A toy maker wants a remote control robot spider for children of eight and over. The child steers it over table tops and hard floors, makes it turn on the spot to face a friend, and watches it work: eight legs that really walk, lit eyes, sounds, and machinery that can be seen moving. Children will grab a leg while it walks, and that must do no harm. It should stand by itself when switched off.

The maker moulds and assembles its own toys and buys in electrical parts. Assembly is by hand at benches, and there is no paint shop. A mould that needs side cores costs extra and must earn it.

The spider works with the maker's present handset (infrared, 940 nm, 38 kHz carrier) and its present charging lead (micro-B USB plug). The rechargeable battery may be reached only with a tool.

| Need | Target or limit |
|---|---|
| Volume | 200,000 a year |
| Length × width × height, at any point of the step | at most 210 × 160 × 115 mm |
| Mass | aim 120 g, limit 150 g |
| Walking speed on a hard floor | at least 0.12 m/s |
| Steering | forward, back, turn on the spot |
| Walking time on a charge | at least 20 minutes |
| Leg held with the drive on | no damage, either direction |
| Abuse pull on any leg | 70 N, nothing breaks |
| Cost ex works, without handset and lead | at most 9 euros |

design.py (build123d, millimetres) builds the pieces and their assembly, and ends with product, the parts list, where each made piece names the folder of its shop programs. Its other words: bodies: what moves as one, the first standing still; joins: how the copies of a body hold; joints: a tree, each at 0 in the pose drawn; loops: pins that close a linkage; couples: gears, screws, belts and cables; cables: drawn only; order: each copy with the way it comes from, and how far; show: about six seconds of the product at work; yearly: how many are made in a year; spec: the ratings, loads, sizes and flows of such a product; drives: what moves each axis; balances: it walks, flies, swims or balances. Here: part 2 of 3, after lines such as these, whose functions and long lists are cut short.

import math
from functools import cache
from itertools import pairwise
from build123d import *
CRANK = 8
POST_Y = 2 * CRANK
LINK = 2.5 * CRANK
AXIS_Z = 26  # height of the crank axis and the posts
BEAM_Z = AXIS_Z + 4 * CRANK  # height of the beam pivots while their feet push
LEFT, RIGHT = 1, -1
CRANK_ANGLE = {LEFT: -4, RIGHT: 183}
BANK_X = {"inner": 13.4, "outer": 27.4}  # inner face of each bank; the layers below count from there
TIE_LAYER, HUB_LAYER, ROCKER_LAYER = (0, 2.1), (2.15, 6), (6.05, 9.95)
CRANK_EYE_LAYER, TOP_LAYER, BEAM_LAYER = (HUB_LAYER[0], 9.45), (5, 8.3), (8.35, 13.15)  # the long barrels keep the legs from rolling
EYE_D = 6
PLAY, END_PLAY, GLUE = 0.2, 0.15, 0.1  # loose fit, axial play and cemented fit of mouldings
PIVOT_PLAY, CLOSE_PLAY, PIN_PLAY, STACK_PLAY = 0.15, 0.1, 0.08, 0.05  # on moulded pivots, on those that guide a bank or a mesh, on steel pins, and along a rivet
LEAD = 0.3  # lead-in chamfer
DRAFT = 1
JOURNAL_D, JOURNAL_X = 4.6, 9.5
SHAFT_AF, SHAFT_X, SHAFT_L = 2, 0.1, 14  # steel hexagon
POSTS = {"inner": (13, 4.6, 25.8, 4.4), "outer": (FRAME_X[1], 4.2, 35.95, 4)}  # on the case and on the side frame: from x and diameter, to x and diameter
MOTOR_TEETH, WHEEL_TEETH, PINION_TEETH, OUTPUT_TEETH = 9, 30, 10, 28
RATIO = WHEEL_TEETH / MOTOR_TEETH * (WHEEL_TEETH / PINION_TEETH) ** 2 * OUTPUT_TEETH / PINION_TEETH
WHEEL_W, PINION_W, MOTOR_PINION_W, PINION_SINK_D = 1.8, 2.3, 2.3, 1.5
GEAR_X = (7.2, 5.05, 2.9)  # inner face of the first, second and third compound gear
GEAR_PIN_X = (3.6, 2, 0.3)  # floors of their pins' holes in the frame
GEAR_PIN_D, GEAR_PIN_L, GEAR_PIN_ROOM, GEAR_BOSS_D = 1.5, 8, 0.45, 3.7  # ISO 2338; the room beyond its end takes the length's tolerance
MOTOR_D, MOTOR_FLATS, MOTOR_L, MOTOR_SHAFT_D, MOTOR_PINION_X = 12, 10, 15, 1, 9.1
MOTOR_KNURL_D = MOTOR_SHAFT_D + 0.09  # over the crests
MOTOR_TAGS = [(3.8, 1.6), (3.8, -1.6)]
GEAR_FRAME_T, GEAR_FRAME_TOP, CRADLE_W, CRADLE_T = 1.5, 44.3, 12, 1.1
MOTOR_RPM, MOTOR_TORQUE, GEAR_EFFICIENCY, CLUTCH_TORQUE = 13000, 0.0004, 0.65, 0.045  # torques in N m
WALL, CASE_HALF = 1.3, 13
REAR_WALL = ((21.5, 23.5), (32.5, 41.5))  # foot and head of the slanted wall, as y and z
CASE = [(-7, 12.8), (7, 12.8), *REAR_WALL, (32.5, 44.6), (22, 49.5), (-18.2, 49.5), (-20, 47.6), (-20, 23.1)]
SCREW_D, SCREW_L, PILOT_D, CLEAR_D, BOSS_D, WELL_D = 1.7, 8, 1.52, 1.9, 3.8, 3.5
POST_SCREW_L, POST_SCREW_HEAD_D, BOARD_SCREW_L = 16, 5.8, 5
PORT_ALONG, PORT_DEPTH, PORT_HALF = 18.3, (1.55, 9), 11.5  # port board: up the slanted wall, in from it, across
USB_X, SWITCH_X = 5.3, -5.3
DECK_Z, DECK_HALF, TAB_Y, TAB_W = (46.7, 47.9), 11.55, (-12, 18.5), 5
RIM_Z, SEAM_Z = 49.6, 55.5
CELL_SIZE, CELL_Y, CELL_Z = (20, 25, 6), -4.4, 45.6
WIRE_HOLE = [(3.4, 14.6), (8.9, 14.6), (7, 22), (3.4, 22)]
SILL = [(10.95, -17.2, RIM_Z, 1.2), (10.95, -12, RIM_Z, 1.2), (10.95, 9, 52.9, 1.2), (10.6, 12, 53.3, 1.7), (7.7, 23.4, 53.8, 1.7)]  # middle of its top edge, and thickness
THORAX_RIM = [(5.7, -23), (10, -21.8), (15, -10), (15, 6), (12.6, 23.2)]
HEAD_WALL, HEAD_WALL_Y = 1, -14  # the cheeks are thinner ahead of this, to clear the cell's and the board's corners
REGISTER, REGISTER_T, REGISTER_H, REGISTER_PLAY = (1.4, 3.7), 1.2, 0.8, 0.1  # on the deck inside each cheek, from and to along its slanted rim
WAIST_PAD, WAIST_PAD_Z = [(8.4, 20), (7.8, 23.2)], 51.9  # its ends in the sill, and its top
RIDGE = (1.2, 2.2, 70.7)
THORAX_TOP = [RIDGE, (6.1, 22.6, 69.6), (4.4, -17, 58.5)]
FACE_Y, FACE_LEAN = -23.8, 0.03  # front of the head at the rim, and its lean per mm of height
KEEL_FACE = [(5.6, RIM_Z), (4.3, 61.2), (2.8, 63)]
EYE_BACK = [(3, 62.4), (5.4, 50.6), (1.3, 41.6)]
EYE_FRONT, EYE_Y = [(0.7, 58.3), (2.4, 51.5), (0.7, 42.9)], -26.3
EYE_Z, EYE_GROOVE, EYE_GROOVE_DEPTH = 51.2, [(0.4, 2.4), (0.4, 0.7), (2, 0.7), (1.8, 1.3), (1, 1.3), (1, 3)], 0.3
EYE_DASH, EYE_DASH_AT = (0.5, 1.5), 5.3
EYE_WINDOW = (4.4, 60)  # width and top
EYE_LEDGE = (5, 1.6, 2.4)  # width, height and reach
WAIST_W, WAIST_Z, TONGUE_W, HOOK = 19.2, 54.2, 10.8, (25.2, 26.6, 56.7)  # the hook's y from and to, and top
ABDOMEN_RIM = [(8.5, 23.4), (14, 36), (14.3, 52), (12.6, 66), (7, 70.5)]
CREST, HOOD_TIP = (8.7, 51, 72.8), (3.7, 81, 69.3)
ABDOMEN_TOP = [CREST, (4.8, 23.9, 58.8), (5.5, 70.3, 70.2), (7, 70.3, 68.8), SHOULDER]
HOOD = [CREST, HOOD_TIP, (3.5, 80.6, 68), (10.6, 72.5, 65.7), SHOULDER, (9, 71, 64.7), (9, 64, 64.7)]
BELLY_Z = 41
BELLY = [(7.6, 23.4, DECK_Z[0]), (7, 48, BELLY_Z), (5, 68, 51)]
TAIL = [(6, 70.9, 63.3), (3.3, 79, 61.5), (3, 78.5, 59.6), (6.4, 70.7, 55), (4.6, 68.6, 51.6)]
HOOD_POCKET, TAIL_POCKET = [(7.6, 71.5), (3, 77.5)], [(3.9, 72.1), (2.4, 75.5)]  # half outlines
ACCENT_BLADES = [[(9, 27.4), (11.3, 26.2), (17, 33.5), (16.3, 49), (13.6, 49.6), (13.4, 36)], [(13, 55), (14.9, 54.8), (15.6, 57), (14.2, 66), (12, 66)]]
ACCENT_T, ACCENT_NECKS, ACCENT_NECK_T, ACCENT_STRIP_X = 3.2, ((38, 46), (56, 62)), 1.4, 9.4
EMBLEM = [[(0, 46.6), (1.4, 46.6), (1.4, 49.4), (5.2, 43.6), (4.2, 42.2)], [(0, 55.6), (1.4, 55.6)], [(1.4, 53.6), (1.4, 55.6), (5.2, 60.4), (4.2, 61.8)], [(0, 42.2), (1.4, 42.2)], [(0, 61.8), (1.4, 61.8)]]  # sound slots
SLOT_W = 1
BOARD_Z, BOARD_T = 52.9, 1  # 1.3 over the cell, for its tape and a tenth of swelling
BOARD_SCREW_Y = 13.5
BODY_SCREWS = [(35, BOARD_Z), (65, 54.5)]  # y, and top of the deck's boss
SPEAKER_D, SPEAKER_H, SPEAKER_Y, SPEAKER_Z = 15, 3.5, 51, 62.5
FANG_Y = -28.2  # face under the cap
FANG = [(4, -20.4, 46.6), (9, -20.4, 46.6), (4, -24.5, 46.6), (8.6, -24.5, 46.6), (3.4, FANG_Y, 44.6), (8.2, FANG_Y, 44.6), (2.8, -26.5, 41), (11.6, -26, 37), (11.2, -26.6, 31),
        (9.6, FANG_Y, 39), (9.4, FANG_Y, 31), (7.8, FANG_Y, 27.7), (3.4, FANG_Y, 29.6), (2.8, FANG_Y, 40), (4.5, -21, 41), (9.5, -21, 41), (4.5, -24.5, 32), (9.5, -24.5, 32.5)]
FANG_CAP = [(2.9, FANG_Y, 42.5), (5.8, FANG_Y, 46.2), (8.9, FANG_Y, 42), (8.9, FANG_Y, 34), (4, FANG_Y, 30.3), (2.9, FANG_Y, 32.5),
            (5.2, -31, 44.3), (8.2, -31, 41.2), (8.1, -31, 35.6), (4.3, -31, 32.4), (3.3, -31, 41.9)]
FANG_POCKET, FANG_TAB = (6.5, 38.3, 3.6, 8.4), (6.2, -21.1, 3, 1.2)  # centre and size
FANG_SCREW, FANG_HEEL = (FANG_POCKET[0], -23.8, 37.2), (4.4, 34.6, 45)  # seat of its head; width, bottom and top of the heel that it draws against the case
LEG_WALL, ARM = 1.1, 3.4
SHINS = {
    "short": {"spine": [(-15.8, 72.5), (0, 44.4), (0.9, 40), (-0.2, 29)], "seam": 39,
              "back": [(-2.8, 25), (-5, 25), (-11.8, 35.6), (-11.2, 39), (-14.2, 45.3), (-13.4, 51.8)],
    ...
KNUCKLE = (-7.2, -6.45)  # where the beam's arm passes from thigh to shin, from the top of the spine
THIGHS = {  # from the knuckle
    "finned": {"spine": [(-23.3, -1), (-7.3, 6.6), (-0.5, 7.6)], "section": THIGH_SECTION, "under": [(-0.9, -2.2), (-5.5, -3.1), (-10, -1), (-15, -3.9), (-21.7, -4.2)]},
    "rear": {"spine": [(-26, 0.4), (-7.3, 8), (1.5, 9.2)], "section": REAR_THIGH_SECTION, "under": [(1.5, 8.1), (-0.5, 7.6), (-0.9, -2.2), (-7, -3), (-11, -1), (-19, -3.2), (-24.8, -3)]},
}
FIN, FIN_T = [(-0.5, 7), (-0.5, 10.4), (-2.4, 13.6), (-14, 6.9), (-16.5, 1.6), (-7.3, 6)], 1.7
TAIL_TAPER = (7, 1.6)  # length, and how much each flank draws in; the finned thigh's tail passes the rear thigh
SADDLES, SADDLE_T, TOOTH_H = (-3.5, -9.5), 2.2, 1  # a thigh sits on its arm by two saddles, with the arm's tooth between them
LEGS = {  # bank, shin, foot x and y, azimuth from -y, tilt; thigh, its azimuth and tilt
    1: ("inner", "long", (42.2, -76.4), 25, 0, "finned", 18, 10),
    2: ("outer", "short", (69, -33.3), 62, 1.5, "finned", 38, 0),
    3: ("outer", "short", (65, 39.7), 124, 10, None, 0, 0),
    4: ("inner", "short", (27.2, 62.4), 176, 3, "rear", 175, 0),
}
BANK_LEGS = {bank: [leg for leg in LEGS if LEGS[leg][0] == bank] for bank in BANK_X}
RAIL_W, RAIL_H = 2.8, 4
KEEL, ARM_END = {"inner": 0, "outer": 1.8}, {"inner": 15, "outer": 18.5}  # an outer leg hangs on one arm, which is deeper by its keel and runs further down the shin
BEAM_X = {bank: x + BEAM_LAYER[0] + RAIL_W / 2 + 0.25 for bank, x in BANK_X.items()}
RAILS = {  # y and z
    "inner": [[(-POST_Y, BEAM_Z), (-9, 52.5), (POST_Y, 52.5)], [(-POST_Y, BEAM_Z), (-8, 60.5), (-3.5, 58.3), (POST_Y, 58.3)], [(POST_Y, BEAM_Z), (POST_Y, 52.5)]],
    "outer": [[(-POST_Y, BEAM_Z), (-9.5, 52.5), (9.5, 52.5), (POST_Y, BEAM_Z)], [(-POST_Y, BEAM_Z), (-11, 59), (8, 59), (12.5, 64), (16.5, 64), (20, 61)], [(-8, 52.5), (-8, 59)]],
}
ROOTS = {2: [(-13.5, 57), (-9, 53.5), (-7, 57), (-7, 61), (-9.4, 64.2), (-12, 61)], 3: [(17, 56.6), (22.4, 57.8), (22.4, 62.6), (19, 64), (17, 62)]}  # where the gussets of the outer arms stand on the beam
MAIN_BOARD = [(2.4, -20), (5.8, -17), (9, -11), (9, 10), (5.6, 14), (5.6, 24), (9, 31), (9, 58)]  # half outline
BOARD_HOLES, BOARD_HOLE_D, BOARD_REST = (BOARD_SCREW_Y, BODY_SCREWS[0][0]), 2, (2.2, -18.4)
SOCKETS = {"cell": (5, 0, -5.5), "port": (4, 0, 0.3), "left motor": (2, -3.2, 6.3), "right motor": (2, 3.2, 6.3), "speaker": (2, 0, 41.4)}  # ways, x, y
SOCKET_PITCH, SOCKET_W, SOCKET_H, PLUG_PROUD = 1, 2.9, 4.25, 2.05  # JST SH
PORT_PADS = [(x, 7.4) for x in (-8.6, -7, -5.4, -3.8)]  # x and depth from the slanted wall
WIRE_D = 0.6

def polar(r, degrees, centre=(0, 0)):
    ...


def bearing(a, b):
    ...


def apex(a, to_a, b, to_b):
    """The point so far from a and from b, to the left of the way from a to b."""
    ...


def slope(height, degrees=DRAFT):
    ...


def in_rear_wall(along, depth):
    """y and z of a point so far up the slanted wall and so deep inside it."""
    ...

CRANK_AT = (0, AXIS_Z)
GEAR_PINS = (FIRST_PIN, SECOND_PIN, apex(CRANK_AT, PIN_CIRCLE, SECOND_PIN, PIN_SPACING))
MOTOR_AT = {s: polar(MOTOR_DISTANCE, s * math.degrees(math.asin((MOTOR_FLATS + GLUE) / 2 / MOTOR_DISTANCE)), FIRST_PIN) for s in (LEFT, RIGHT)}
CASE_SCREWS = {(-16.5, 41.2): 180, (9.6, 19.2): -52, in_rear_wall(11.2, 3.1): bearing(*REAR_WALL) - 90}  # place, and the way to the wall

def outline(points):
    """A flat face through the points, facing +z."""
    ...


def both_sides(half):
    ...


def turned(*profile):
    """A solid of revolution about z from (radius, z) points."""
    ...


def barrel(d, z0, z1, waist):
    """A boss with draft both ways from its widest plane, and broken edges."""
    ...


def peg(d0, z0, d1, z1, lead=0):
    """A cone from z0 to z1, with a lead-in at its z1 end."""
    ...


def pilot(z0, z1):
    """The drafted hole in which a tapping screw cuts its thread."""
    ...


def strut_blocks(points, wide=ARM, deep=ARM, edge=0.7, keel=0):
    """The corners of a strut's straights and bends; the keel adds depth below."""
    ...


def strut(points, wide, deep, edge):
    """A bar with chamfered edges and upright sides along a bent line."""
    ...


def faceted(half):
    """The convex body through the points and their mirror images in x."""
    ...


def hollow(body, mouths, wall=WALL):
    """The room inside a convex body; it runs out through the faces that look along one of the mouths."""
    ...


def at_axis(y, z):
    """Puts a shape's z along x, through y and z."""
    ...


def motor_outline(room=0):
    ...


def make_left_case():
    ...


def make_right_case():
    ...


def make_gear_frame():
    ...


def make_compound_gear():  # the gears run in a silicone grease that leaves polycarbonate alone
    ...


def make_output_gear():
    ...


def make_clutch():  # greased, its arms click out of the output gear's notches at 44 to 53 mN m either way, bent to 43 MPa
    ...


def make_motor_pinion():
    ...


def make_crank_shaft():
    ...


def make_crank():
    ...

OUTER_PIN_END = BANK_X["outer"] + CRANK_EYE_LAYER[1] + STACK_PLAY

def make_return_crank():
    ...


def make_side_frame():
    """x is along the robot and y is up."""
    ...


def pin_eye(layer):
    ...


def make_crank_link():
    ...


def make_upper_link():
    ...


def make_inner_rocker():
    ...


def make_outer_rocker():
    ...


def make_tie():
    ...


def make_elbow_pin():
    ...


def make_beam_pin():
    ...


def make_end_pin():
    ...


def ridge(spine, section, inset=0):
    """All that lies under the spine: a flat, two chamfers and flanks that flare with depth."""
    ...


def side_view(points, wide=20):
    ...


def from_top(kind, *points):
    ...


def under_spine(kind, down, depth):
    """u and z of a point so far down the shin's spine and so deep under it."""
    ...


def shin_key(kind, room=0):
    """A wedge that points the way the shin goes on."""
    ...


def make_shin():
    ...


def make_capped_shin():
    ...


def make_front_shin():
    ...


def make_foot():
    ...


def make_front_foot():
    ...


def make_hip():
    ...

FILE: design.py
def thigh_body(kind, wall=0):
    """The thigh's outside, or the room under its wall."""
    spine, (flat, half, edge, flare) = THIGHS[kind]["spine"], THIGHS[kind]["section"]
    with BuildPart() as body:
        add(ridge(spine, (flat - 0.4, half - wall, edge - 0.7, flare) if wall else (flat, half, edge, flare), wall))
        if kind == "finned":
            (u, z), (long, drawn) = spine[0], TAIL_TAPER
            for s in (1, -1):
                split(bisect_by=Plane((u, s * (half - drawn - wall), z), z_dir=(-drawn / long, s, slope(1, flare))), keep=Keep.BOTTOM)
    return body.part


def thigh(kind):
    size = THIGHS[kind]
    with BuildPart() as part:
        add(thigh_body(kind))
        with BuildPart(mode=Mode.SUBTRACT):
            add(thigh_body(kind, LEG_WALL))
            with BuildPart(mode=Mode.SUBTRACT):  # the saddles
                with BuildSketch(Plane.XY.offset(8)):
                    with Locations(*[(u, 0) for u in SADDLES]):
                        Rectangle(SADDLE_T, 4 * ARM)
                extrude(amount=-14, taper=DRAFT / 2)
                half = (ARM + GLUE) / 2
                extrude(Plane.YZ * outline(both_sides([(half + slope(8, DRAFT / 2), half - 8), (half, half)])), 30, both=True, mode=Mode.SUBTRACT)
        add(side_view([*size["spine"], *size["under"]]), mode=Mode.INTERSECT)
        if kind == "finned":
            with BuildPart():
                add(side_view(FIN))
                extrude(Plane.YZ * outline(both_sides([(FIN_T / 2, 0), (FIN_T / 2 - 0.25, 14)])), 30, both=True, mode=Mode.INTERSECT)
    return part.part


@cache
def make_thigh():
    return thigh("finned")


@cache
def make_rear_thigh():
    return thigh("rear")


def upright(origin, azimuth, tilt, side):
    """A leg's plane: turned so far outward from straight ahead, and tipped in itself."""
    return Pos(side * origin[0], origin[1], origin[2]) * Rot(0, 0, side * azimuth - 90) * Rot(0, -tilt, 0)


def point(place, u, z):
    return (place * Pos(u, 0, z)).position


def shin_place(leg, side=LEFT):
    _, _, tip, azimuth, tilt, *_ = LEGS[leg]
    return upright((*tip, slope(1.2, tilt)), azimuth, tilt, side)


def knuckle(leg):
    return point(shin_place(leg), *from_top(LEGS[leg][1], KNUCKLE)[0])


def thigh_place(leg, side=LEFT):
    return upright(tuple(knuckle(leg)), *LEGS[leg][6:], side)


def in_shin(leg, down, depth=LEG_WALL + GLUE + ARM / 2):
    return point(shin_place(leg), *under_spine(LEGS[leg][1], down, depth))


def shin_arm(leg):
    """The arm's line from the knuckle, level under the hip, and down the shin."""
    start, end = in_shin(leg, 0), in_shin(leg, ARM_END[LEGS[leg][0]])
    return [knuckle(leg), start + (end - start) * (start.Z - knuckle(leg).Z) / (start.Z - end.Z), end]


def thigh_arm(leg, start):
    return [point(thigh_place(leg), start, 0), *shin_arm(leg)]


def arms(bank):
    """The lines of the arms that carry the left beam's legs."""
    x = BEAM_X[bank]
    if bank == "outer":
        start, bend, end = shin_arm(3)
        return [thigh_arm(2, -11.5), [start + (bend - start).normalized() * 2.4, bend, end]]
    return [[(x, -POST_Y - 1, BEAM_Z + 1), (x, -31, 67.5), *thigh_arm(1, -12)],
            [(x, -POST_Y - 1, BEAM_Z - 1), (x, -26, 55.5), (x, -45, 55), point(shin_place(1), -18.8, 52.9), in_shin(1, 26, 2.3)],
            [(x, POST_Y + 1, BEAM_Z + 1), *thigh_arm(4, -11.5)],
            [(x, POST_Y, 52.5), (x, 25, 52.5), point(shin_place(4), -23, 53.8), in_shin(4, 20.4, 2.3)]]


def tooth(leg):
    """Its corners, on top of the arm between the thigh's saddles."""
    middle, half = sum(SADDLES) / 2, (SADDLES[0] - SADDLES[1] - SADDLE_T) / 2
    rows = [(half + 0.1, 0), (half, ARM / 2), (half - LEAD, ARM / 2 + TOOTH_H)]
    return [(thigh_place(leg) * Pos(middle + i * u, j * ARM / 4, z)).position for u, z in rows for i in (1, -1) for j in (1, -1)]


def arm_blocks(bank):
    """The corners of the convex blocks that make up a beam's arms."""
    lines = [strut_blocks(line, keel=KEEL[bank]) for line in arms(bank)]
    gussets = [[*blocks[0][:8], *[Vector(BEAM_X[bank] + s * RAIL_W / 2, y, z) for y, z in ROOTS[leg] for s in (1, -1)]] for leg, blocks in zip(BANK_LEGS[bank], lines) if leg in ROOTS]
    return [*[block for blocks in lines for block in blocks], *gussets, *[tooth(leg) for leg in BANK_LEGS[bank] if LEGS[leg][5]]]


def beam(bank, side):
    layer = [BANK_X[bank] + x for x in BEAM_LAYER]
    with BuildPart() as part:
        for rail in RAILS[bank]:
            add(strut([(BEAM_X[bank], y, z) for y, z in rail], RAIL_W, RAIL_H, 0.6))
        add([ConvexPolyhedron(block, mode=Mode.PRIVATE) for block in arm_blocks(bank)])
        add([shin_place(leg) * shin_key(LEGS[leg][1], GLUE / 2) for leg in BANK_LEGS[bank]], mode=Mode.SUBTRACT)
        for y in (-POST_Y, POST_Y):
            for end, way in zip(layer, (-1, 1)):  # faces for the link and the rivet's head
                add(at_axis(y, BEAM_Z) * peg(EYE_D + 1, end, EYE_D + 1.2, end + way * 2), mode=Mode.SUBTRACT)
            add(at_axis(y, BEAM_Z) * barrel(EYE_D, *layer, BEAM_X[bank]))
            add(at_axis(y, BEAM_Z) * pin_eye(layer), mode=Mode.SUBTRACT)
        if side == RIGHT:
            mirror(about=Plane.YZ, mode=Mode.REPLACE)
    return part.part


def make_left_inner_beam():
    return beam("inner", LEFT)


def make_right_inner_beam():
    return beam("inner", RIGHT)


def make_left_outer_beam():
    return beam("outer", LEFT)


def make_right_outer_beam():
    return beam("outer", RIGHT)


# Deck, thorax, abdomen and head

UP, DOWN, FORWARD, BACK = (0, 0, 1), (0, 0, -1), (0, -1, 0), (0, 1, 0)


def rim(points, z, band):
    """The corners of a rim at z, and of the short drafted band that starts from it."""
    middle = (points[0][1] + points[-1][1]) / 2
    return [p for x, y in points for p in ((x, y, z), (x * 0.995, middle + (y - middle) * 0.997, z + band))]


def face_y(z):
    return FACE_Y + FACE_LEAN * (z - RIM_Z)


def screw_boss(y, foot_z, roof_z):
    """Hangs from a shell's roof; the screw comes from below."""
    with BuildPart() as boss:
        add(Pos(0, y) * peg(BOSS_D, foot_z, BOSS_D + 2 * slope(roof_z - foot_z, 0.7), roof_z))
        add(Pos(0, y) * pilot(foot_z, foot_z + SCREW_L - 0.5), mode=Mode.SUBTRACT)
    return boss.part


def thorax_bodies():
    """The cheeks, and the keel that carries the eye."""
    return faceted([*rim(THORAX_RIM, RIM_Z, 1.3), *THORAX_TOP]), faceted([*[(x, face_y(z), z) for x, z in KEEL_FACE], RIDGE, (6, RIDGE[1], RIM_Z)])


@cache
def make_thorax():
    cheeks, keel = thorax_bodies()
    with BuildPart() as thorax:
        add([cheeks, keel])
        add(hollow(cheeks, [DOWN]), mode=Mode.SUBTRACT)
        with BuildPart(mode=Mode.SUBTRACT):
            add(hollow(cheeks, [DOWN], HEAD_WALL))
            split(bisect_by=Plane((0, HEAD_WALL_Y, RIM_Z), z_dir=(0, 1, slope(1, 10))), keep=Keep.BOTTOM)
        add(hollow(keel, [DOWN]), mode=Mode.SUBTRACT)
        wide, top = EYE_WINDOW
        extrude(Plane.XZ.offset(-FACE_Y + 1) * outline(both_sides([(wide / 2 + 0.2, RIM_Z), (wide / 2, top)])), -4, mode=Mode.SUBTRACT)
        extrude(Plane.XZ.offset(-21) * outline(both_sides([(WAIST_W / 2 + 0.2, RIM_Z), (WAIST_W / 2, WAIST_Z)])), -3, mode=Mode.SUBTRACT)  # the way of board and sills through the waist
        (start, end, top), wall, level = HOOK, THORAX_RIM[-1][1] - WALL / 2, SEAM_Z - 0.1
        tongue = [(wall, WAIST_Z), (end, WAIST_Z), (end - 0.05, top), (start + 0.05, top), (start, level), (wall, level)]
        extrude(Plane.YZ * outline(tongue), TONGUE_W / 2, both=True)  # hooks behind the abdomen's front wall
    return thorax.part


def make_eye_panel():
    wide, top = EYE_WINDOW
    back = Plane((0, FACE_Y, RIM_Z), (1, 0, 0), (0, -1, FACE_LEAN))
    with BuildPart() as eye:
        add(faceted([*[(x, face_y(z) - out, z) for x, z in EYE_BACK for out in (0, 0.6)], *[(x, EYE_Y, z) for x, z in EYE_FRONT]]))
        extrude(back * outline(both_sides([(wide / 2 + 0.1, 0.1), (wide / 2 - 0.05, top - RIM_Z - 0.1)])), -1.2)  # plug in the head's window
        (ledge_w, ledge_h, reach), under = EYE_LEDGE, DECK_Z[0] - RIM_Z - 0.15
        extrude(back * outline(both_sides([(ledge_w / 2, under - ledge_h), (ledge_w / 2, under)])), -reach)  # holds the head down under the deck's lip
        with BuildSketch(Plane.XZ.offset(-EYE_Y)):  # moulded grooves that catch the light
            for way in (1, -1):
                add(outline(both_sides([(x, EYE_Z + way * z) for x, z in EYE_GROOVE])))
            with Locations(*[(0, EYE_Z + way * EYE_DASH_AT) for way in (1, -1)]):
                Rectangle(*EYE_DASH)
        extrude(amount=-EYE_GROOVE_DEPTH, mode=Mode.SUBTRACT)
    return eye.part


def fang(side):
    x, z, wide, high = FANG_POCKET
    (tab_x, tab_y, tab_w, tab_t), (heel_w, low, top), wall = FANG_TAB, FANG_HEEL, CASE[-1][0]
    with BuildPart() as part:
        ConvexPolyhedron(FANG)
        with BuildSketch(Plane((0, wall, 0), (1, slope(1), 0), (slope(1), -1, 0))):  # the heel lies on the case's drafted wall
            with Locations((x, (low + top) / 2)):
                Rectangle(heel_w, top - low)
        extrude(amount=wall - FANG_SCREW[1] + 0.8, taper=-2 * DRAFT)
        with BuildSketch(Plane.XZ.offset(-FANG_Y)):
            with Locations((x, z)):
                RectangleRounded(wide, high, 1)
        extrude(amount=-3, taper=DRAFT, mode=Mode.SUBTRACT)
        with Locations(Plane.XZ * Pos(x, FANG_SCREW[2])):
            add(peg(WELL_D, -FANG_Y, WELL_D - 0.1, -FANG_SCREW[1]), mode=Mode.SUBTRACT)
            add(peg(CLEAR_D + 0.1, -FANG_SCREW[1], CLEAR_D, -wall - LEAD), mode=Mode.SUBTRACT)
        with BuildSketch(Plane.XZ.offset(-wall - LEAD)):  # cored from behind
            with Locations((x, top - 3.2)):
                RectangleRounded(heel_w - 2, 4.2, 0.8)
        extrude(amount=4, taper=DRAFT, mode=Mode.SUBTRACT)
        with Locations((tab_x, tab_y, DECK_Z[0] - 0.2)):
            Box(tab_w, tab_t, RIM_Z - DECK_Z[0], align=(Align.CENTER, Align.CENTER, Align.MIN))
        if side == RIGHT:
            mirror(about=Plane.YZ, mode=Mode.REPLACE)
    return part.part


def fang_cap(side):
    x, z, wide, high = FANG_POCKET
    with BuildPart() as part:
        ConvexPolyhedron(FANG_CAP)
        with BuildSketch(Plane.XZ.offset(-FANG_Y)):
            with Locations((x, z)):
                RectangleRounded(wide - GLUE, high - GLUE, 0.95)
        extrude(amount=-1, taper=DRAFT)
        if side == RIGHT:
            mirror(about=Plane.YZ, mode=Mode.REPLACE)
    return part.part


def make_left_fang():
    return fang(LEFT)


def make_right_fang():
    return fang(RIGHT)


def make_left_fang_cap():
    return fang_cap(LEFT)


def make_right_fang_cap():
    return fang_cap(RIGHT)


def accent_notches():
    with BuildPart() as notches:
        for y0, y1 in ACCENT_NECKS:
            with Locations(*[(side * ABDOMEN_RIM[1][0], (y0 + y1) / 2, SEAM_Z) for side in (LEFT, RIGHT)]):
                Box(6, y1 - y0 + PLAY, ACCENT_NECK_T + GLUE)
    return notches.part


@cache
def make_accent():
    """Two blades outside the abdomen's seam, on necks from one strip inside it; z = 0 is the seam."""
    (y0, _), (_, y1) = ACCENT_NECKS
    with BuildPart() as accent:
        for blade in ACCENT_BLADES:
            extrude(outline(blade), ACCENT_T / 2, both=True, taper=15)
        extrude(Pos(0.1, 0) * outline(both_sides(ABDOMEN_RIM)), ACCENT_T, both=True, mode=Mode.SUBTRACT)
        with BuildSketch():
            add(outline([(ACCENT_STRIP_X, y0), (12.2, y0), (12.5, 52), (11.3, y1), (ACCENT_STRIP_X, y1)]))
            for (a, b), (inner, outer) in zip(ACCENT_NECKS, ((11, 15), (10.8, 13.9))):
                add(outline([(inner, a), (outer + 0.3, a), (outer - 0.2, b), (inner, b)]))
        extrude(amount=ACCENT_NECK_T / 2, both=True)
    return accent.part


def abdomen_body():
    return faceted([*rim(ABDOMEN_RIM[:3], SEAM_Z, 1.7), *[(x, y, SEAM_Z) for x, y in ABDOMEN_RIM[3:]], *ABDOMEN_TOP])


def emblem_slots():
    with BuildSketch() as slots:
        for line in EMBLEM:
            for a, b in pairwise(line):
                for s in (1, -1):
                    with Locations((s * (a[0] + b[0]) / 2, (a[1] + b[1]) / 2)):
                        SlotCenterToCenter(math.dist(a, b), SLOT_W, rotation=bearing((s * a[0], a[1]), (s * b[0], b[1])))
    return slots.sketch

@cache
def make_abdomen():
    body, hood = abdomen_body(), faceted(HOOD)
    room, r, roof = hollow(body, [DOWN]), SPEAKER_D / 2, CREST[2] + 1
    with BuildPart() as abdomen:
        add(hood)
        extrude(Pos(0, 0, 64) * outline(both_sides(HOOD_POCKET)), 3.6, taper=3, mode=Mode.SUBTRACT)  # cored from below behind the rear wall
        add(body)
        add(room, mode=Mode.SUBTRACT)
        extrude(Pos(0, 0, SPEAKER_Z) * emblem_slots(), roof - SPEAKER_Z, mode=Mode.SUBTRACT)
        with BuildPart():  # the speaker's seat and two screw bosses
            add(Pos(0, SPEAKER_Y) * turned((r + 1.2, SPEAKER_Z - 1.6), (r + 1.45, roof), (r - 0.95, roof), (r - 0.7, SPEAKER_Z), (r + 0.05, SPEAKER_Z), (r + 0.15, SPEAKER_Z - 1.6)))
            add(screw_boss(BODY_SCREWS[0][0], BOARD_Z + BOARD_T, roof))
            add(screw_boss(*BODY_SCREWS[1], roof))
            add(hollow(body, [DOWN], WALL - 0.1) + Pos(0, SPEAKER_Y, SEAM_Z) * Box(2 * BOSS_D, 40, 2 * SCREW_L - 9), mode=Mode.INTERSECT)
        add(accent_notches(), mode=Mode.SUBTRACT)
    return abdomen.part


def well_boss(y, top, floor):
    return Pos(0, y) * peg(WELL_D + 2.2 + 2 * slope(top - floor), floor, WELL_D + 2.2, top)


def belly_body():
    return faceted([*rim(ABDOMEN_RIM, SEAM_Z, -1.7), *BELLY])


def register_outline(side):
    """Just inside the slanted rim of a cheek."""
    corner, way, face = THORAX_RIM[1], bearing(*THORAX_RIM[1:3]), HEAD_WALL + REGISTER_PLAY
    (start, end), back = REGISTER, face + REGISTER_T
    corners = [polar(inset, way + 90, polar(along, way, corner)) for along, inset in ((start, face), (end, face), (end, back), (start, back))]
    return outline([(side * x, y) for x, y in corners])


@cache
def make_deck():
    """Floor of the thorax, with the cell's pocket, and belly of the abdomen."""
    under, top = DECK_Z
    wide, long, _ = CELL_SIZE
    belly = belly_body()
    front = CELL_Y - long / 2 - 0.3
    with BuildPart() as deck:
        add(faceted(TAIL))
        extrude(Pos(0, 0.1, SEAM_Z) * outline(both_sides(ABDOMEN_RIM)), 10, taper=-DRAFT, mode=Mode.SUBTRACT)  # room for the abdomen
        add(belly)
        with BuildSketch(Plane.XY.offset(under)):
            add(outline(both_sides([(DECK_HALF, front), (DECK_HALF, 25), (9.4, 25), ABDOMEN_RIM[0]])))
            with Locations(*[(0, y) for y in TAB_Y]):
                Rectangle(2 * CASE_HALF - 0.4, TAB_W)
        extrude(amount=top - under)
        with BuildPart(mode=Mode.SUBTRACT):
            add(hollow(belly, [UP, FORWARD]))
            add([well_boss(y, boss_top, BELLY_Z) for y, boss_top in BODY_SCREWS], mode=Mode.SUBTRACT)
        extrude(Pos(0, 0, 64) * outline(both_sides(TAIL_POCKET)), -5.5, taper=3, mode=Mode.SUBTRACT)  # cores the tail
        extrude(Pos(0, 0, under) * outline(both_sides([*THORAX_RIM[:2], (DECK_HALF, -18.4), (DECK_HALF, front)])), RIM_Z - under)  # lip under the head
        with BuildSketch(Plane.XY.offset(under)):
            with Locations((0, CELL_Y)):
                Rectangle(wide + 2.8, long + 2.8)
        extrude(amount=CELL_Z - 1 - under, taper=DRAFT)
        with BuildSketch(Plane.XY.offset(top)):
            with Locations((0, CELL_Y)):
                Rectangle(wide + 0.6, long + 0.6)
        extrude(amount=CELL_Z - top, taper=DRAFT, mode=Mode.SUBTRACT)
        door = SILL[-1][0] - SILL[-1][3] / 2
        extrude(Plane.XZ.offset(-ABDOMEN_RIM[0][1]) * outline(both_sides([(door - 0.1, top), (door, SEAM_Z)])), -WALL, mode=Mode.SUBTRACT)  # the board's way through the waist
        for s in (1, -1):
            add(Pos(s * BOARD_REST[0], BOARD_REST[1]) * peg(2, RIM_Z, 1.9, BOARD_Z))  # rests for the board
            for ends in pairwise(SILL):  # the sills carry the abdomen's walls on to the tabs
                ConvexPolyhedron([(s * (x + k * (thick / 2 - slope(z - top, DRAFT / 2))), y, z) for x, y, high, thick in ends for z in (top, high) for k in (1, -1)])
            extrude(Pos(0, 0, RIM_Z) * register_outline(s), REGISTER_H, taper=4 * DRAFT)  # registers and waist pads keep the thorax off the cell and the links
            flank = [(WAIST_W / 2 + slope(WAIST_PAD_Z - top), top), (WAIST_W / 2, WAIST_PAD_Z - LEAD), (WAIST_W / 2 - LEAD, WAIST_PAD_Z)]
            ConvexPolyhedron([(s * x, y + k * slope(z - top), z) for (inner, y), k in zip(WAIST_PAD, (1, -1)) for x, z in ((inner, top), *flank, (inner, WAIST_PAD_Z))])
        add(Pos(0, BOARD_SCREW_Y) * peg(BOSS_D + 0.2, top, BOSS_D, BOARD_Z))
        add(Pos(0, BOARD_SCREW_Y) * pilot(BOARD_Z, top), mode=Mode.SUBTRACT)
        for y, boss_top in BODY_SCREWS:
            add(Pos(0, y) * peg(WELL_D + 0.4, BELLY_Z, WELL_D, boss_top - WALL), mode=Mode.SUBTRACT)
            add(Pos(0, y) * peg(CLEAR_D, boss_top - WALL, CLEAR_D, boss_top), mode=Mode.SUBTRACT)
        with BuildSketch(Plane.XY.offset(under)) as ways:
            add([outline([(s * x, y) for x, y in WIRE_HOLE]) for s in (1, -1)])
            fillet(ways.vertices(), 1)
            with GridLocations(2 * FANG_TAB[0], 0, 2, 1):
                with Locations((0, FANG_TAB[1])):
                    Rectangle(FANG_TAB[2] + GLUE, FANG_TAB[3] + GLUE)
        extrude(amount=RIM_Z - under, mode=Mode.SUBTRACT)
        add(accent_notches(), mode=Mode.SUBTRACT)
    return deck.part


# Boards


def make_main_board():
    with BuildPart() as board:
        with BuildSketch():
            add(outline(both_sides(MAIN_BOARD)))
            with Locations(*[(0, y) for y in BOARD_HOLES]):
                Circle(BOARD_HOLE_D / 2, mode=Mode.SUBTRACT)
        extrude(amount=BOARD_T)
    return board.part


SWITCH_SIZE, SWITCH_LEVER, SWITCH_TRAVEL = (8.6, 4.4, 4.7), (2, 4, 2), 2  # C&K OS102011MA1Q
SWITCH_PINS = [(-4.1, 1.5), (-2, 0.9), (0, 0.9), (2, 0.9), (4.1, 1.5)]  # place and hole of its three pins and two frame legs
SWITCH_DEPTH = PORT_DEPTH[0] + SWITCH_SIZE[1] / 2 + 0.1
USB_SIZE, USB_MOUTH, USB_DEPTH = (7.5, 5, 2.6), (6.9, 1.85), 0.9  # micro-B USB receptacle: shell, opening, and its face behind the wall's


def make_port_board():
    """y is the depth from the slanted wall."""
    with BuildPart() as board:
        with BuildSketch():
            add(outline(both_sides([(PORT_HALF, depth) for depth in PORT_DEPTH])))
            for x, d in SWITCH_PINS:
                with Locations((SWITCH_X + x, SWITCH_DEPTH)):
                    Circle(d / 2, mode=Mode.SUBTRACT)
        extrude(amount=BOARD_T)
    return board.part



ON_FLOOR = (Align.CENTER, Align.CENTER, Align.MIN)


def tapping_screw(length, head_d, washer_d=0):
    r = SCREW_D / 2
    head = [(washer_d / 2, 0), (washer_d / 2, 0.45), (head_d / 2, 0.55)] if washer_d else [(head_d / 2, 0)]
    with BuildPart() as screw:
        add(turned((0, -length), (0.15, -length), (r, 0.8 * SCREW_D - length), (r, 0), *head, (head_d / 2, 0.85), (head_d * 0.35, 1.4), (0, 1.4)))
        with BuildSketch(Plane.XY.offset(1.4)):
            Rectangle(1.9, 0.45)
            Rectangle(0.45, 1.9)
        extrude(amount=-0.8, mode=Mode.SUBTRACT)
    return screw.part


@cache
def make_screw():
    return tapping_screw(SCREW_L, 3.2)


def make_board_screw():
    return tapping_screw(BOARD_SCREW_L, 3.2)


@cache
def make_post_screw():
    return tapping_screw(POST_SCREW_L, 3.4, POST_SCREW_HEAD_D)


@cache
def make_gear_pin():
    r = GEAR_PIN_D / 2
    return turned((0, 0), (r - 0.15, 0), (r, 0.15), (r, GEAR_PIN_L - 0.15), (r - 0.15, GEAR_PIN_L), (0, GEAR_PIN_L))


@cache
def make_motor():
    """z = 0 is the middle of the can."""
    with BuildPart() as motor:
        extrude(motor_outline(), MOTOR_L / 2, both=True)
        chamfer([edge for end in (0, -1) for edge in motor.edges().group_by(Axis.Z)[end]], LEAD)
        Cylinder(2, MOTOR_L + 1.4)  # bearing bosses
        with Locations(*[(x, y, -MOTOR_L / 2) for x, y in MOTOR_TAGS]):
            Box(0.3, 1.2, 2.4)
        with Locations((0, 0, 1 - MOTOR_L / 2)):
            Cylinder(MOTOR_SHAFT_D / 2 + 0.02, MOTOR_L, align=ON_FLOOR, mode=Mode.SUBTRACT)
    return motor.part


@cache
def make_motor_shaft():
    with BuildPart() as shaft:
        add(peg(MOTOR_SHAFT_D, 1.05 - MOTOR_L / 2, MOTOR_SHAFT_D, MOTOR_PINION_X))
        add(peg(MOTOR_KNURL_D, MOTOR_PINION_X, MOTOR_KNURL_D, MOTOR_PINION_X + MOTOR_PINION_W, 0.1))
    return shaft.part


def make_cell():
    with BuildPart() as cell:
        Box(*CELL_SIZE, align=ON_FLOOR)
        fillet(cell.edges().filter_by(Axis.Y), 1.5)
    return cell.part


def make_speaker():
    """The rim's face is at z = 0."""
    r = SPEAKER_D / 2
    with BuildPart() as speaker:
        add(turned((0, -SPEAKER_H), (4, -SPEAKER_H), (4, -2.2), (r - 1, -2.2), (r, -1.3), (r, 0), (r - 1, 0), (r - 1, -0.4), (2.6, -1.2), (0, -0.6)))
        with GridLocations(2.4, 0, 2, 1):
            with Locations((0, -5.3, -2.2)):
                Box(1.4, 1.4, 0.6)  # solder tags
    return speaker.part


@cache
def make_socket(ways):
    with BuildPart() as socket:
        Box((ways + 2) * SOCKET_PITCH, SOCKET_W, SOCKET_H, align=ON_FLOOR)
        with Locations((0, 0, 1.25)):
            Box((ways + 1) * SOCKET_PITCH, SOCKET_W - 1, SOCKET_H, align=ON_FLOOR, mode=Mode.SUBTRACT)
            with Locations((0, 1, 0)):
                Box(0.8, 0.4, SOCKET_H, align=ON_FLOOR, mode=Mode.SUBTRACT)  # keyway
    return socket.part


@cache
def make_plug(ways):
    with BuildPart() as plug:
        with Locations((0, 0, 1.25)):
            Box((ways + 1) * SOCKET_PITCH + 0.02, SOCKET_W - 0.98, SOCKET_H - 1.25, align=ON_FLOOR)
            with Locations((0, 0.95, 0)):
                Box(0.7, 0.4, SOCKET_H - 1.25, align=ON_FLOOR)  # key
        with Locations((0, 0, SOCKET_H)):
            Box((ways + 2) * SOCKET_PITCH, SOCKET_W - 0.3, PLUG_PROUD, align=ON_FLOOR)
    return plug.part


def make_usb_socket():
    """The mouth is at y = 0 and faces -y."""
    (wide, long, high), (mouth_w, mouth_h) = USB_SIZE, USB_MOUTH
    shell = lambda w, z0, z1: outline(both_sides([(w / 2 - 0.75, z0), (w / 2, z0 + 0.75), (w / 2, z1)]))
    with BuildPart() as socket:
        extrude(Plane.XZ * shell(wide, 0, high), -long)
        extrude(Plane.XZ * shell(mouth_w, (high - mouth_h) / 2, (high + mouth_h) / 2), -3.6, mode=Mode.SUBTRACT)
        with Locations((0, 2.2, high / 2 + 0.3)):
            Box(5, 3, 0.6)  # tongue
    return socket.part


def make_switch_body():
    long, deep, high = SWITCH_SIZE
    with BuildPart() as body:
        Box(long, deep, high, align=ON_FLOOR)
        with Locations((0, -deep / 2, high / 2)):
            Box(SWITCH_LEVER[0] + SWITCH_TRAVEL + 0.2, 2, SWITCH_LEVER[2] + 0.2, mode=Mode.SUBTRACT)
        for x, d in SWITCH_PINS:
            with Locations((x, 0, 0)):
                Box(0.4, d - 0.3, 2 * (BOARD_T + 0.7))  # trimmed after soldering
    return body.part


def make_switch_lever():
    wide, out, high = SWITCH_LEVER
    with BuildPart() as lever:
        with Locations((-SWITCH_TRAVEL / 2, 0.95 - SWITCH_SIZE[1] / 2, SWITCH_SIZE[2] / 2)):
            Box(wide, out + 0.95, high, align=(Align.CENTER, Align.MAX, Align.CENTER))
    return lever.part



SIDES = {LEFT: "left", RIGHT: "right"}
BANKS = [(side, bank) for side in SIDES for bank in BANK_X]


def pivots(side, bank):
    """y and z of the crank pin, and of the front and rear posts, elbows and beam pivots."""
    pin, post = polar(CRANK, CRANK_ANGLE[side] + 180 * (bank == "outer"), CRANK_AT), (POST_Y, AXIS_Z)
    elbow = apex(pin, LINK, post, LINK)
    top = polar(2 * LINK, bearing(pin, elbow), pin)
    pair = lambda p: {"front": (p[0] - 2 * POST_Y, p[1]), "rear": p}
    return pin, pair(post), pair(elbow), pair(top)


def on_side(side, x, at, angle=0):
    """z points outward from x, through at; x points at the angle."""
    return Location(Plane((side * x, *at), (0, *polar(1, angle)), (side, 0, 0)))


def link_place(side, bank, start, end):
    return on_side(side, BANK_X[bank], start, bearing(start, end))


def beam_place(side, bank):
    y, z = pivots(side, bank)[3]["rear"]
    return Pos(0, y - POST_Y, z - BEAM_Z)


def leg_place(side, leg, place=shin_place):
    return beam_place(side, LEGS[leg][0]) * place(leg, side)


def hip_place(side, leg):
    u, z = SHINS[LEGS[leg][1]]["spine"][0]
    return leg_place(side, leg) * Pos(u, 0, z)


def gear_angles(side):
    """Angles of the first, second and third compound gear and of the motor's pinion, all in mesh."""
    angle, at, teeth, angles = CRANK_ANGLE[side], CRANK_AT, OUTPUT_TEETH, []
    for mate_at, mate_teeth in [*[(pin, PINION_TEETH) for pin in GEAR_PINS[::-1]], (MOTOR_AT[side], MOTOR_TEETH)]:
        way = bearing(at, mate_at)
        angle, at, teeth = way + 180 + (180 - (angle - way) * teeth) / mate_teeth, mate_at, WHEEL_TEETH
        angles.append(angle)
    return [*angles[2::-1], angles[3]]


CRANK_PLACE = {side: on_side(side, 0, CRANK_AT, CRANK_ANGLE[side]) for side in SIDES}
PORT_PLACE = Location(Plane((0, *in_rear_wall(PORT_ALONG + BOARD_T, 0)), (1, 0, 0), (0, *polar(-1, bearing(*REAR_WALL)))))
SWITCH_PLACE = PORT_PLACE * Pos(SWITCH_X, SWITCH_DEPTH, BOARD_T)
SOCKET_PLACE = {name: Pos(x, y, BOARD_Z + BOARD_T) for name, (ways, x, y) in SOCKETS.items()}
ENDS = ("front", "rear")
SHORT_LEGS = [(side, leg) for side in SIDES for leg in (2, 3, 4)]
OPEN_LEGS = [(side, leg) for side in SIDES for leg in (2, 4)]
HIP_LEGS = [(side, leg) for side in SIDES for leg in (1, 2, 4)]
FINNED_LEGS = [(side, leg) for side in SIDES for leg in (1, 2)]

if __name__ == "__main__":
    at = {key: pivots(*key) for key in BANKS}
    head_x = lambda bank, layer: BANK_X[bank] + layer[1] + STACK_PLAY
    sockets = lambda n: [SOCKET_PLACE[name] for name, (ways, x, y) in SOCKETS.items() if ways == n]
    assembly = Compound(children=[
        Location() * make_gear_frame(),  # Gear frame-1
        Location() * make_left_case(),  # Left case-1
        Location() * make_right_case(),  # Right case-1
        *[on_side(LEFT, GEAR_FRAME_T / 2 + WALL, place) * make_screw() for place in CASE_SCREWS],  # Screw
        *[Pos(0, y, z - WALL) * Rot(180, 0, 0) * make_screw() for y, z in BODY_SCREWS],  # Screw
        *[Pos(s * FANG_SCREW[0], *FANG_SCREW[1:]) * Rot(90, 0, 0) * make_screw() for s in SIDES],  # Screw
        *[on_side(s, x, pin) * make_gear_pin() for s in SIDES for x, pin in zip(GEAR_PIN_X, GEAR_PINS)],  # Gear pin
        *[on_side(s, 0, MOTOR_AT[s]) * make_motor() for s in SIDES],  # Motor
        *[on_side(s, 0, MOTOR_AT[s]) * make_motor_shaft() for s in SIDES],  # Motor shaft
        *[on_side(s, MOTOR_PINION_X + MOTOR_PINION_W, MOTOR_AT[s], gear_angles(s)[3]) * Rot(180, 0, 0) * make_motor_pinion() for s in SIDES],  # Motor pinion
        *[on_side(s, x, pin, angle) * make_compound_gear() for s in SIDES for x, pin, angle in zip(GEAR_X, GEAR_PINS, gear_angles(s))],  # Compound gear
        *[CRANK_PLACE[s] * make_output_gear() for s in SIDES],  # Output gear
        *[CRANK_PLACE[s] * make_clutch() for s in SIDES],  # Clutch
        *[CRANK_PLACE[s] * Pos(0, 0, SHAFT_X) * make_crank_shaft() for s in SIDES],  # Crank shaft
        *[CRANK_PLACE[s] * make_crank() for s in SIDES],  # Crank
        *[CRANK_PLACE[s] * make_return_crank() for s in SIDES],  # Return crank
        *[on_side(s, 0, CRANK_AT, 0 if s == LEFT else 180) * make_side_frame() for s in SIDES],  # Side frame
        *[link_place(s, "inner", at[s, "inner"][1][end], at[s, "inner"][2][end]) * make_inner_rocker() for s in SIDES for end in ENDS],  # Inner rocker
        *[link_place(s, "outer", at[s, "outer"][1][end], at[s, "outer"][2][end]) * make_outer_rocker() for s in SIDES for end in ENDS],  # Outer rocker
        *[link_place(*key, at[key][2]["rear"], at[key][3]["rear"]) * make_crank_link() for key in BANKS],  # Crank link
        *[link_place(*key, at[key][2]["front"], at[key][3]["front"]) * make_upper_link() for key in BANKS],  # Upper link
        *[link_place(*key, at[key][2]["front"], at[key][2]["rear"]) * make_tie() for key in BANKS],  # Tie
        *[on_side(s, head_x(bank, ROCKER_LAYER), at[s, bank][2][end]) * make_elbow_pin() for s, bank in BANKS for end in ENDS],  # Elbow pin
        *[on_side(s, head_x(bank, BEAM_LAYER), at[s, bank][3][end]) * make_beam_pin() for s, bank in BANKS for end in ENDS],  # Beam pin
        *[on_side(s, OUTER_PIN_END, at[s, "outer"][0]) * make_end_pin() for s in SIDES],  # End pin
        *[on_side(s, POSTS["outer"][2], (y, AXIS_Z), 45) * make_post_screw() for s in SIDES for y in (-POST_Y, POST_Y)],  # Post screw
        beam_place(LEFT, "inner") * make_left_inner_beam(),  # Left inner beam-1
        beam_place(LEFT, "outer") * make_left_outer_beam(),  # Left outer beam-1
        beam_place(RIGHT, "inner") * make_right_inner_beam(),  # Right inner beam-1
        beam_place(RIGHT, "outer") * make_right_outer_beam(),  # Right outer beam-1
        *[leg_place(s, 1) * make_front_shin() for s in SIDES],  # Front shin
        *[leg_place(s, 1) * make_front_foot() for s in SIDES],  # Front foot
        *[leg_place(*leg) * make_shin() for leg in OPEN_LEGS],  # Shin
        *[leg_place(s, 3) * make_capped_shin() for s in SIDES],  # Capped shin
        *[leg_place(*leg) * make_foot() for leg in SHORT_LEGS],  # Foot
        *[hip_place(*leg) * make_hip() for leg in HIP_LEGS],  # Hip
        *[leg_place(*leg, thigh_place) * make_thigh() for leg in FINNED_LEGS],  # Thigh
        *[leg_place(s, 4, thigh_place) * make_rear_thigh() for s in SIDES],  # Rear thigh
        Location() * make_deck(),  # Deck-1
        Location() * make_thorax(),  # Thorax-1
        Location() * make_abdomen(),  # Abdomen-1
        *[Pos(0, 0, SEAM_Z) * Rot(0, turn, 0) * make_accent() for turn in (0, 180)],  # Accent
        Location() * make_eye_panel(),  # Eye panel-1
        Location() * make_left_fang(),  # Left fang-1
        Location() * make_right_fang(),  # Right fang-1
        Location() * make_left_fang_cap(),  # Left fang cap-1
        Location() * make_right_fang_cap(),  # Right fang cap-1
        Pos(0, CELL_Y, CELL_Z) * make_cell(),  # Cell-1
        Pos(0, SPEAKER_Y, SPEAKER_Z) * Rot(0, 0, 180) * make_speaker(),  # Speaker-1
        Pos(0, 0, BOARD_Z) * make_main_board(),  # Main board-1
        Pos(0, BOARD_SCREW_Y, BOARD_Z + BOARD_T) * make_board_screw(),  # Board screw-1
        *[place * make_socket(2) for place in sockets(2)],  # Two-way socket
        *[place * make_socket(4) for place in sockets(4)],  # Four-way socket
        *[place * make_socket(5) for place in sockets(5)],  # Five-way socket
        *[place * make_plug(2) for place in sockets(2)],  # Two-way plug
        *[place * make_plug(4) for place in sockets(4)],  # Four-way plug
        *[place * make_plug(5) for place in sockets(5)],  # Five-way plug
        PORT_PLACE * make_port_board(),  # Port board-1
        PORT_PLACE * Pos(USB_X, USB_DEPTH, BOARD_T) * make_usb_socket(),  # USB socket-1
        SWITCH_PLACE * make_switch_body(),  # Switch body-1
        SWITCH_PLACE * make_switch_lever(),  # Switch lever-1
    ])


# The product


def copies(name, count):
    return [f"{name}-{k + 1}" for k in range(count)]


def folder(name):
    return name.lower().replace(" ", "_")


def made(material, finish, *names, **more):
    return {name: {"folder": folder(name), "material": material, "finish": finish, **more} for name in names}


def tapped(length):
    return [{"male": True, "d": SCREW_D, "pitch": -0.64, "from": [0, 0, 0], "to": [0, 0, -length]}]


def leg_pieces(side, leg):
    """The copies of one leg: shin, foot, and its hip and thigh if it has them."""
    n = list(SIDES).index(side) + 1
    parts = {"shin": f"Front shin-{n}", "foot": f"Front foot-{n}"}
    if (side, leg) in SHORT_LEGS:
        parts["shin"] = f"Shin-{OPEN_LEGS.index((side, leg)) + 1}" if (side, leg) in OPEN_LEGS else f"Capped shin-{n}"
        parts["foot"] = f"Foot-{SHORT_LEGS.index((side, leg)) + 1}"
    if (side, leg) in HIP_LEGS:
        parts["hip"] = f"Hip-{HIP_LEGS.index((side, leg)) + 1}"
        parts["thigh"] = f"Thigh-{FINNED_LEGS.index((side, leg)) + 1}" if (side, leg) in FINNED_LEGS else f"Rear thigh-{n}"
    return parts


def put(names, way, travel):
    return {"put": [names] if isinstance(names, str) else names, "from": [round(v, 4) for v in way], "travel": travel}


def group(name, first, *steps):
    return {"group": name, "steps": [{"put": [first]}, *steps]}


def heading(place, x, y, z):
    return tuple((place * Pos(x, y, z)).position - place.position)


bodies, joins, joints, loops, couples, drives = {"frame": ["Gear frame-1"]}, [], [], [], [], []
motor_steps, gear_steps, leg_steps = [], {}, []


def hinge(name, on, side, x, at, members):
    bodies[name] = members
    joints.append({"name": name, "type": "hinge", "on": on, "moves": name, "at": [side * x, *at], "axis": [1, 0, 0]})


def bank_steps(side, bank):
    """Bodies, joints and joins of one bank, and the steps that build it aside."""
    n, b, name, out = list(SIDES).index(side), BANKS.index((side, bank)), f"{SIDES[side]} {bank}", (side, 0, 0)
    pin, post, elbow, top = pivots(side, bank)
    x = {layer: BANK_X[bank] + sum(layer) / 2 for layer in (HUB_LAYER, ROCKER_LAYER, BEAM_LAYER)}
    rockers, elbow_pins, beam_pins = ([f"{piece}-{2 * k + 1}", f"{piece}-{2 * k + 2}"] for piece, k in ((f"{bank.title()} rocker", n), ("Elbow pin", b), ("Beam pin", b)))
    crank_link, upper_link, tie, carrier = f"Crank link-{b + 1}", f"Upper link-{b + 1}", f"Tie-{b + 1}", f"{name.capitalize()} beam-1"
    legs = {leg: leg_pieces(side, leg) for leg in BANK_LEGS[bank]}
    hinge(f"{name} crank link", f"{SIDES[side]} crank", side, x[HUB_LAYER], pin, [crank_link, beam_pins[1]])
    hinge(f"{name} tie", f"{name} crank link", side, x[HUB_LAYER], elbow["rear"], [tie, *elbow_pins])
    hinge(f"{name} upper link", f"{name} tie", side, x[HUB_LAYER], elbow["front"], [upper_link, beam_pins[0]])
    hinge(f"{name} beam", f"{name} crank link", side, x[BEAM_LAYER], top["rear"], [carrier, *[copy for parts in legs.values() for copy in parts.values()]])
    loops.append({"between": [f"{name} beam", f"{name} upper link"], "at": [side * x[BEAM_LAYER], *top["front"]], "axis": [1, 0, 0]})
    for end, copy in zip(ENDS, rockers):
        hinge(f"{name} {end} rocker", "frame", side, x[ROCKER_LAYER], post[end], [copy])
        loops.append({"between": [f"{name} {end} rocker", f"{name} tie"], "at": [side * x[ROCKER_LAYER], *elbow[end]], "axis": [1, 0, 0]})
    joins.extend([[copy, into, "stake"] for copy, into in zip(elbow_pins + beam_pins, (tie, tie, upper_link, crank_link))])
    steps = [put([upper_link, crank_link], out, 10), put(rockers, out, 14), put(elbow_pins, out, 16), put(carrier, out, 40), put(beam_pins, out, 10)]
    for leg, parts in legs.items():
        joins.extend([[parts["foot"], parts["shin"], "overmould"], [parts["shin"], carrier, "glue"]])
        hip, armour = [], []
        if "hip" in parts:
            joins.extend([[parts["hip"], parts["shin"], "glue"], [parts["thigh"], carrier, "glue"]])
            hip, armour = [put(parts["hip"], heading(shin_place(leg, side), -1, 0, 1), 10)], [put(parts["thigh"], heading(thigh_place(leg, side), 0, 0, 1), 16)]
        steps += [group(f"{SIDES[side]} leg {leg}", parts["shin"], put(parts["foot"], DOWN, 50), *hip),  # the foot is moulded in place
                  put(f"@{SIDES[side]} leg {leg}", heading(shin_place(leg, side), 1, 0, 0), 20), *armour]
    return [group(f"{name} bank", tie, *steps), put(f"@{name} bank", out, 50)]


for n, (side, name) in enumerate(SIDES.items(), 1):
    out = (side, 0, 0)
    crank, shaft, clutch, wheel, back, cheek, motor, rotor, pinion = (
        f"{piece}-{n}" for piece in ("Crank", "Crank shaft", "Clutch", "Output gear", "Return crank", "Side frame", "Motor", "Motor shaft", "Motor pinion"))
    end_pin, gears, gear_pins = f"End pin-{n}", *[copies(piece, 6)[3 * n - 3:3 * n] for piece in ("Compound gear", "Gear pin")]
    hinge(f"{name} crank", "frame", side, (JOURNAL_X + CASE_HALF) / 2, CRANK_AT, [crank, shaft, clutch, wheel, back, end_pin])
    driver, driver_copy, teeth = f"{name} crank", wheel, OUTPUT_TEETH
    for stage, copy, x, pin in reversed(list(zip(("first", "second", "third"), gears, GEAR_X, GEAR_PINS))):
        hinge(f"{name} {stage} gear", "frame", side, x + PINION_W, pin, [copy])
        couples.append({"follows": f"{name} {stage} gear", "drive": driver, "ratio": -teeth / PINION_TEETH, "between": [copy, driver_copy]})
        driver, driver_copy, teeth = f"{name} {stage} gear", copy, WHEEL_TEETH
    hinge(f"{name} rotor", "frame", side, 0, MOTOR_AT[side], [rotor, pinion])
    couples.append({"follows": f"{name} rotor", "drive": driver, "ratio": -teeth / MOTOR_TEETH, "between": [pinion, driver_copy]})
    drives.append({"joint": f"{name} crank", "by": [motor, rotor], "rated": round(MOTOR_TORQUE * RATIO * GEAR_EFFICIENCY, 3), "peak": CLUTCH_TORQUE, "speed": round(MOTOR_RPM / RATIO * 6)})
    joins += [*[[copy, "Gear frame-1", "press"] for copy in (motor, *gear_pins)], [pinion, rotor, "press"], [shaft, crank, "press"], [shaft, clutch, "press"], [back, crank, "press"], [end_pin, back, "stake"]]
    motor_steps += [put(gear_pins, out, 10), {"group": f"{name} motor", "steps": [{"put": [motor, rotor]}, put(pinion, out, 5)]}, put(f"@{name} motor", out, 20)]
    gear_steps[side] = [put(wheel, out, 15), group(f"{name} clutch", clutch, put(shaft, out, 8)), put(f"@{name} clutch", out, 15), *[put(gear, out, 15) for gear in gears[::-1]]]
    leg_steps += [put(crank, out, 10),  # on the shaft's end, which stands out of the case
                  *bank_steps(side, "inner"),
                  group(f"{name} outer side", back, put(cheek, out, 25), *bank_steps(side, "outer"), put(end_pin, out, 16)),  # riveted on the bench, where an anvil backs it
                  put(f"@{name} outer side", out, 50), put(copies("Post screw", 4)[2 * n - 2:2 * n], out, 20)]

WAYS = {2: "Two-way", 4: "Four-way", 5: "Five-way"}
CONNECTORS = {name: [f"{WAYS[ways]} {half}-{[w for w, _, _ in list(SOCKETS.values())[:k + 1]].count(ways)}" for half in ("socket", "plug")]
              for k, (name, (ways, _, _)) in enumerate(SOCKETS.items())}
sockets, plugs = zip(*CONNECTORS.values())
bodies["switch lever"] = ["Switch lever-1"]
joints.append({"name": "power switch", "type": "slide", "on": "frame", "moves": "switch lever", "at": list(point(SWITCH_PLACE, 0, SWITCH_SIZE[2] / 2)), "axis": [1, 0, 0],
               "range": [0, SWITCH_TRAVEL], "holds_by": ["Switch lever-1", "Switch body-1"]})
joins += [*[[socket, "Main board-1", "solder"] for socket in sockets], *[[plug, socket, "press"] for socket, plug in CONNECTORS.values()],  # the plugs' friction lock
          ["USB socket-1", "Port board-1", "solder"], ["Switch body-1", "Port board-1", "solder"],
          ["Cell-1", "Deck-1", "glue"],  # with pull-tab tape
          ["Speaker-1", "Abdomen-1", "glue"], ["Eye panel-1", "Thorax-1", "glue"],
          ["Gear frame-1", "Right case-1", "press"], *[[f"{name.title()} fang cap-1", f"{name.title()} fang-1", "glue"] for name in SIDES.values()]]


def lead(colour, *through):
    """A wire through points, each with the way that it runs there."""
    return {"d": WIRE_D, "finish": f"{colour} plastic", "through": [["frame", [round(v, 2) for v in p], [round(v, 3) for v in way]] for p, way in through]}


def contact(name, k):
    """Where wire k enters the plug."""
    ways, x, y = SOCKETS[name]
    return (x + (k - (ways - 1) / 2) * SOCKET_PITCH, y, BOARD_Z + BOARD_T + SOCKET_H + PLUG_PROUD), DOWN


def motor_lead(side, k, colour):
    """From the tag up behind the motors, between board and sill, and forward to the plug."""
    (y, z), (dy, dz), end = MOTOR_AT[side], MOTOR_TAGS[k], contact(f"{SIDES[side]} motor", k)
    x, lane = -side * (MOTOR_L / 2 + 0.8), 0.35 - side * math.copysign(0.35, dz)
    behind = [((x, 20.8 + lane, level), UP) for level in ((z + 5, 42.5) if side == RIGHT else ())]
    return lead(colour, ((x, y + dy, z + side * dz), (0, 0.6, 0.8)), *behind, ((-side * 7.5, 20.7 + lane, 45.2), (side * 0.5, -0.1, 1)),
                ((-side * 6.7, 19.6 + lane, DECK_Z[1]), (0, -0.3, 1)), ((-side * 7, 18.4 + lane, BOARD_Z + BOARD_T), UP), ((end[0][0] - side * 2, 10.5, 61), (side * 0.4, -1, 0)), end)


def cell_lead(k, colour):
    """As a ribbon round the board's waist, and forward beside the other plugs."""
    lane, end = 0.7 * (4 - k), contact("cell", k)
    return lead(colour, ((4.4 + 0.8 * k, CELL_Y + CELL_SIZE[1] / 2, CELL_Z + 4.4), BACK), ((6.2, 14.6 + lane, BOARD_Z + BOARD_T), UP), ((6.3, 6, 57.6 + lane), (0, -1, 0.1)),
                ((end[0][0] + 2.6, -2.6, 60.6 + lane / 2), (-0.6, -0.7, 0.2)), end)

def port_lead(k, colour):
    (x, depth), end = PORT_PADS[k], contact("port", k)
    start = (x, *in_rear_wall(PORT_ALONG + BOARD_T + WIRE_D / 2, depth + 0.3)), heading(PORT_PLACE, 0, 1, 0)
    way = [((0.9 * k - 6.8, 22.8, 45.6), (0.3, -0.9, 0.4)), ((0.7 * k - 6, 21, DECK_Z[1]), UP), ((-6.2, 18.8 + 0.7 * k, BOARD_Z), UP)]
    return lead(colour, start, *way, ((0.7 * k - 4.8, 12, 62.6), (0.3, -1, 0.3)), ((end[0][0] - 0.6, 3.6, 62.4), (0.3, -1, -0.3)), end)


def speaker_lead(k, colour):
    """With a loop, so that the abdomen lifts far enough to reach the plug."""
    side, end = 2 * k - 1, contact("speaker", k)
    return lead(colour, ((side * 1.2, SPEAKER_Y + 6, SPEAKER_Z - 2.45), BACK), ((side * 5, SPEAKER_Y + 10, 58.5), (side, 0, 0)), ((side * 8, SPEAKER_Y, 57.5), FORWARD),
                ((side * 3, end[0][1], end[0][2] + 2.2), (-side, 0, 0)), end)


SMOKE, RED, GREY = "#26272a translucent plastic", "#d3243c translucent plastic", "#7d7e78 translucent plastic"
MOTOR = "brushed DC motor 1215, 3.7 V 0.9 W, 13000 rpm, knurled shaft, with 100 nF suppressor"
SWITCH = "slide switch C&K OS102011MA1Q, 12 V 0.1 A, with detent"

product = {
    "name": "Remote control walking spider",
    "yearly": 200000,
    "pieces": {
        **made("PC", GREY, "Left case", "Right case", "Side frame", "Inner rocker", "Outer rocker", "Crank link", "Upper link", "Tie",
               "Left inner beam", "Left outer beam", "Right inner beam", "Right outer beam"),
        **made("PC", SMOKE, "Front shin", "Shin", "Capped shin", "Thigh", "Rear thigh", "Deck", "Thorax", "Abdomen", "Eye panel", "Left fang cap", "Right fang cap"),
        **made("PC", RED, "Hip", "Accent", "Left fang", "Right fang"),
        **made("TPU", RED, "Front foot", "Foot"),
        **made("acetal (POM)", "white plastic", "Compound gear", "Output gear", "Clutch"),
        **made("acetal (POM)", "#555652 plastic", "Crank", "Return crank"),
        **made("PA6", "grey plastic", "Gear frame"),
        **made("brass C360", "brass", "Motor pinion"),
        **made("cold-heading steel C10C", "nickel", "Elbow pin", "Beam pin", "End pin", set=True),
        **made("cold-heading steel C10C", "steel", "Crank shaft"),
        **made("FR4", "blue plastic", "Main board", "Port board"),
        "Screw": {"bought": "tapping screw 1.7 x 8, pan head", "finish": "nickel", "material": "steel", "threads": tapped(SCREW_L)},
        "Board screw": {"bought": "tapping screw 1.7 x 5, pan head", "finish": "nickel", "material": "steel", "threads": tapped(BOARD_SCREW_L)},
        "Post screw": {"bought": "tapping screw 1.7 x 16, washer head", "finish": "nickel", "material": "steel", "threads": tapped(POST_SCREW_L)},
        "Gear pin": {"bought": "ISO2338 1.5x8"},
        "Motor": {"bought": MOTOR, "finish": "zinc steel", "material": "steel", "grams": 6},
        "Motor shaft": {"bought": MOTOR, "finish": "steel", "material": "steel"},
        "Cell": {"bought": "lithium polymer cell 602023, 3.7 V 220 mAh 10 C, 25 long with protection circuit and thermistor", "finish": "aluminium", "grams": 5},
        "Speaker": {"bought": "speaker 15 mm, 8 ohm 0.5 W", "finish": "black plastic", "grams": 1.2},
        **{f"{word} {half}": {"bought": f"JST SH {half}, {ways} ways, 1 A a contact", "finish": "white plastic", "material": "PA6"} for ways, word in WAYS.items() for half in ("socket", "plug")},
        "USB socket": {"bought": "micro-B USB socket, 5 V 1.8 A", "finish": "nickel", "grams": 0.3},
        "Switch body": {"bought": SWITCH, "finish": "nickel", "grams": 0.5},
        "Switch lever": {"bought": SWITCH, "finish": "black plastic", "grams": 0.03},
    },
    "bodies": bodies,
    "joins": joins,
    "joints": joints,
    "loops": loops,
    "couples": couples,
    "drives": drives,
    "balances": True,  # it walks, and stands on four feet or more without power
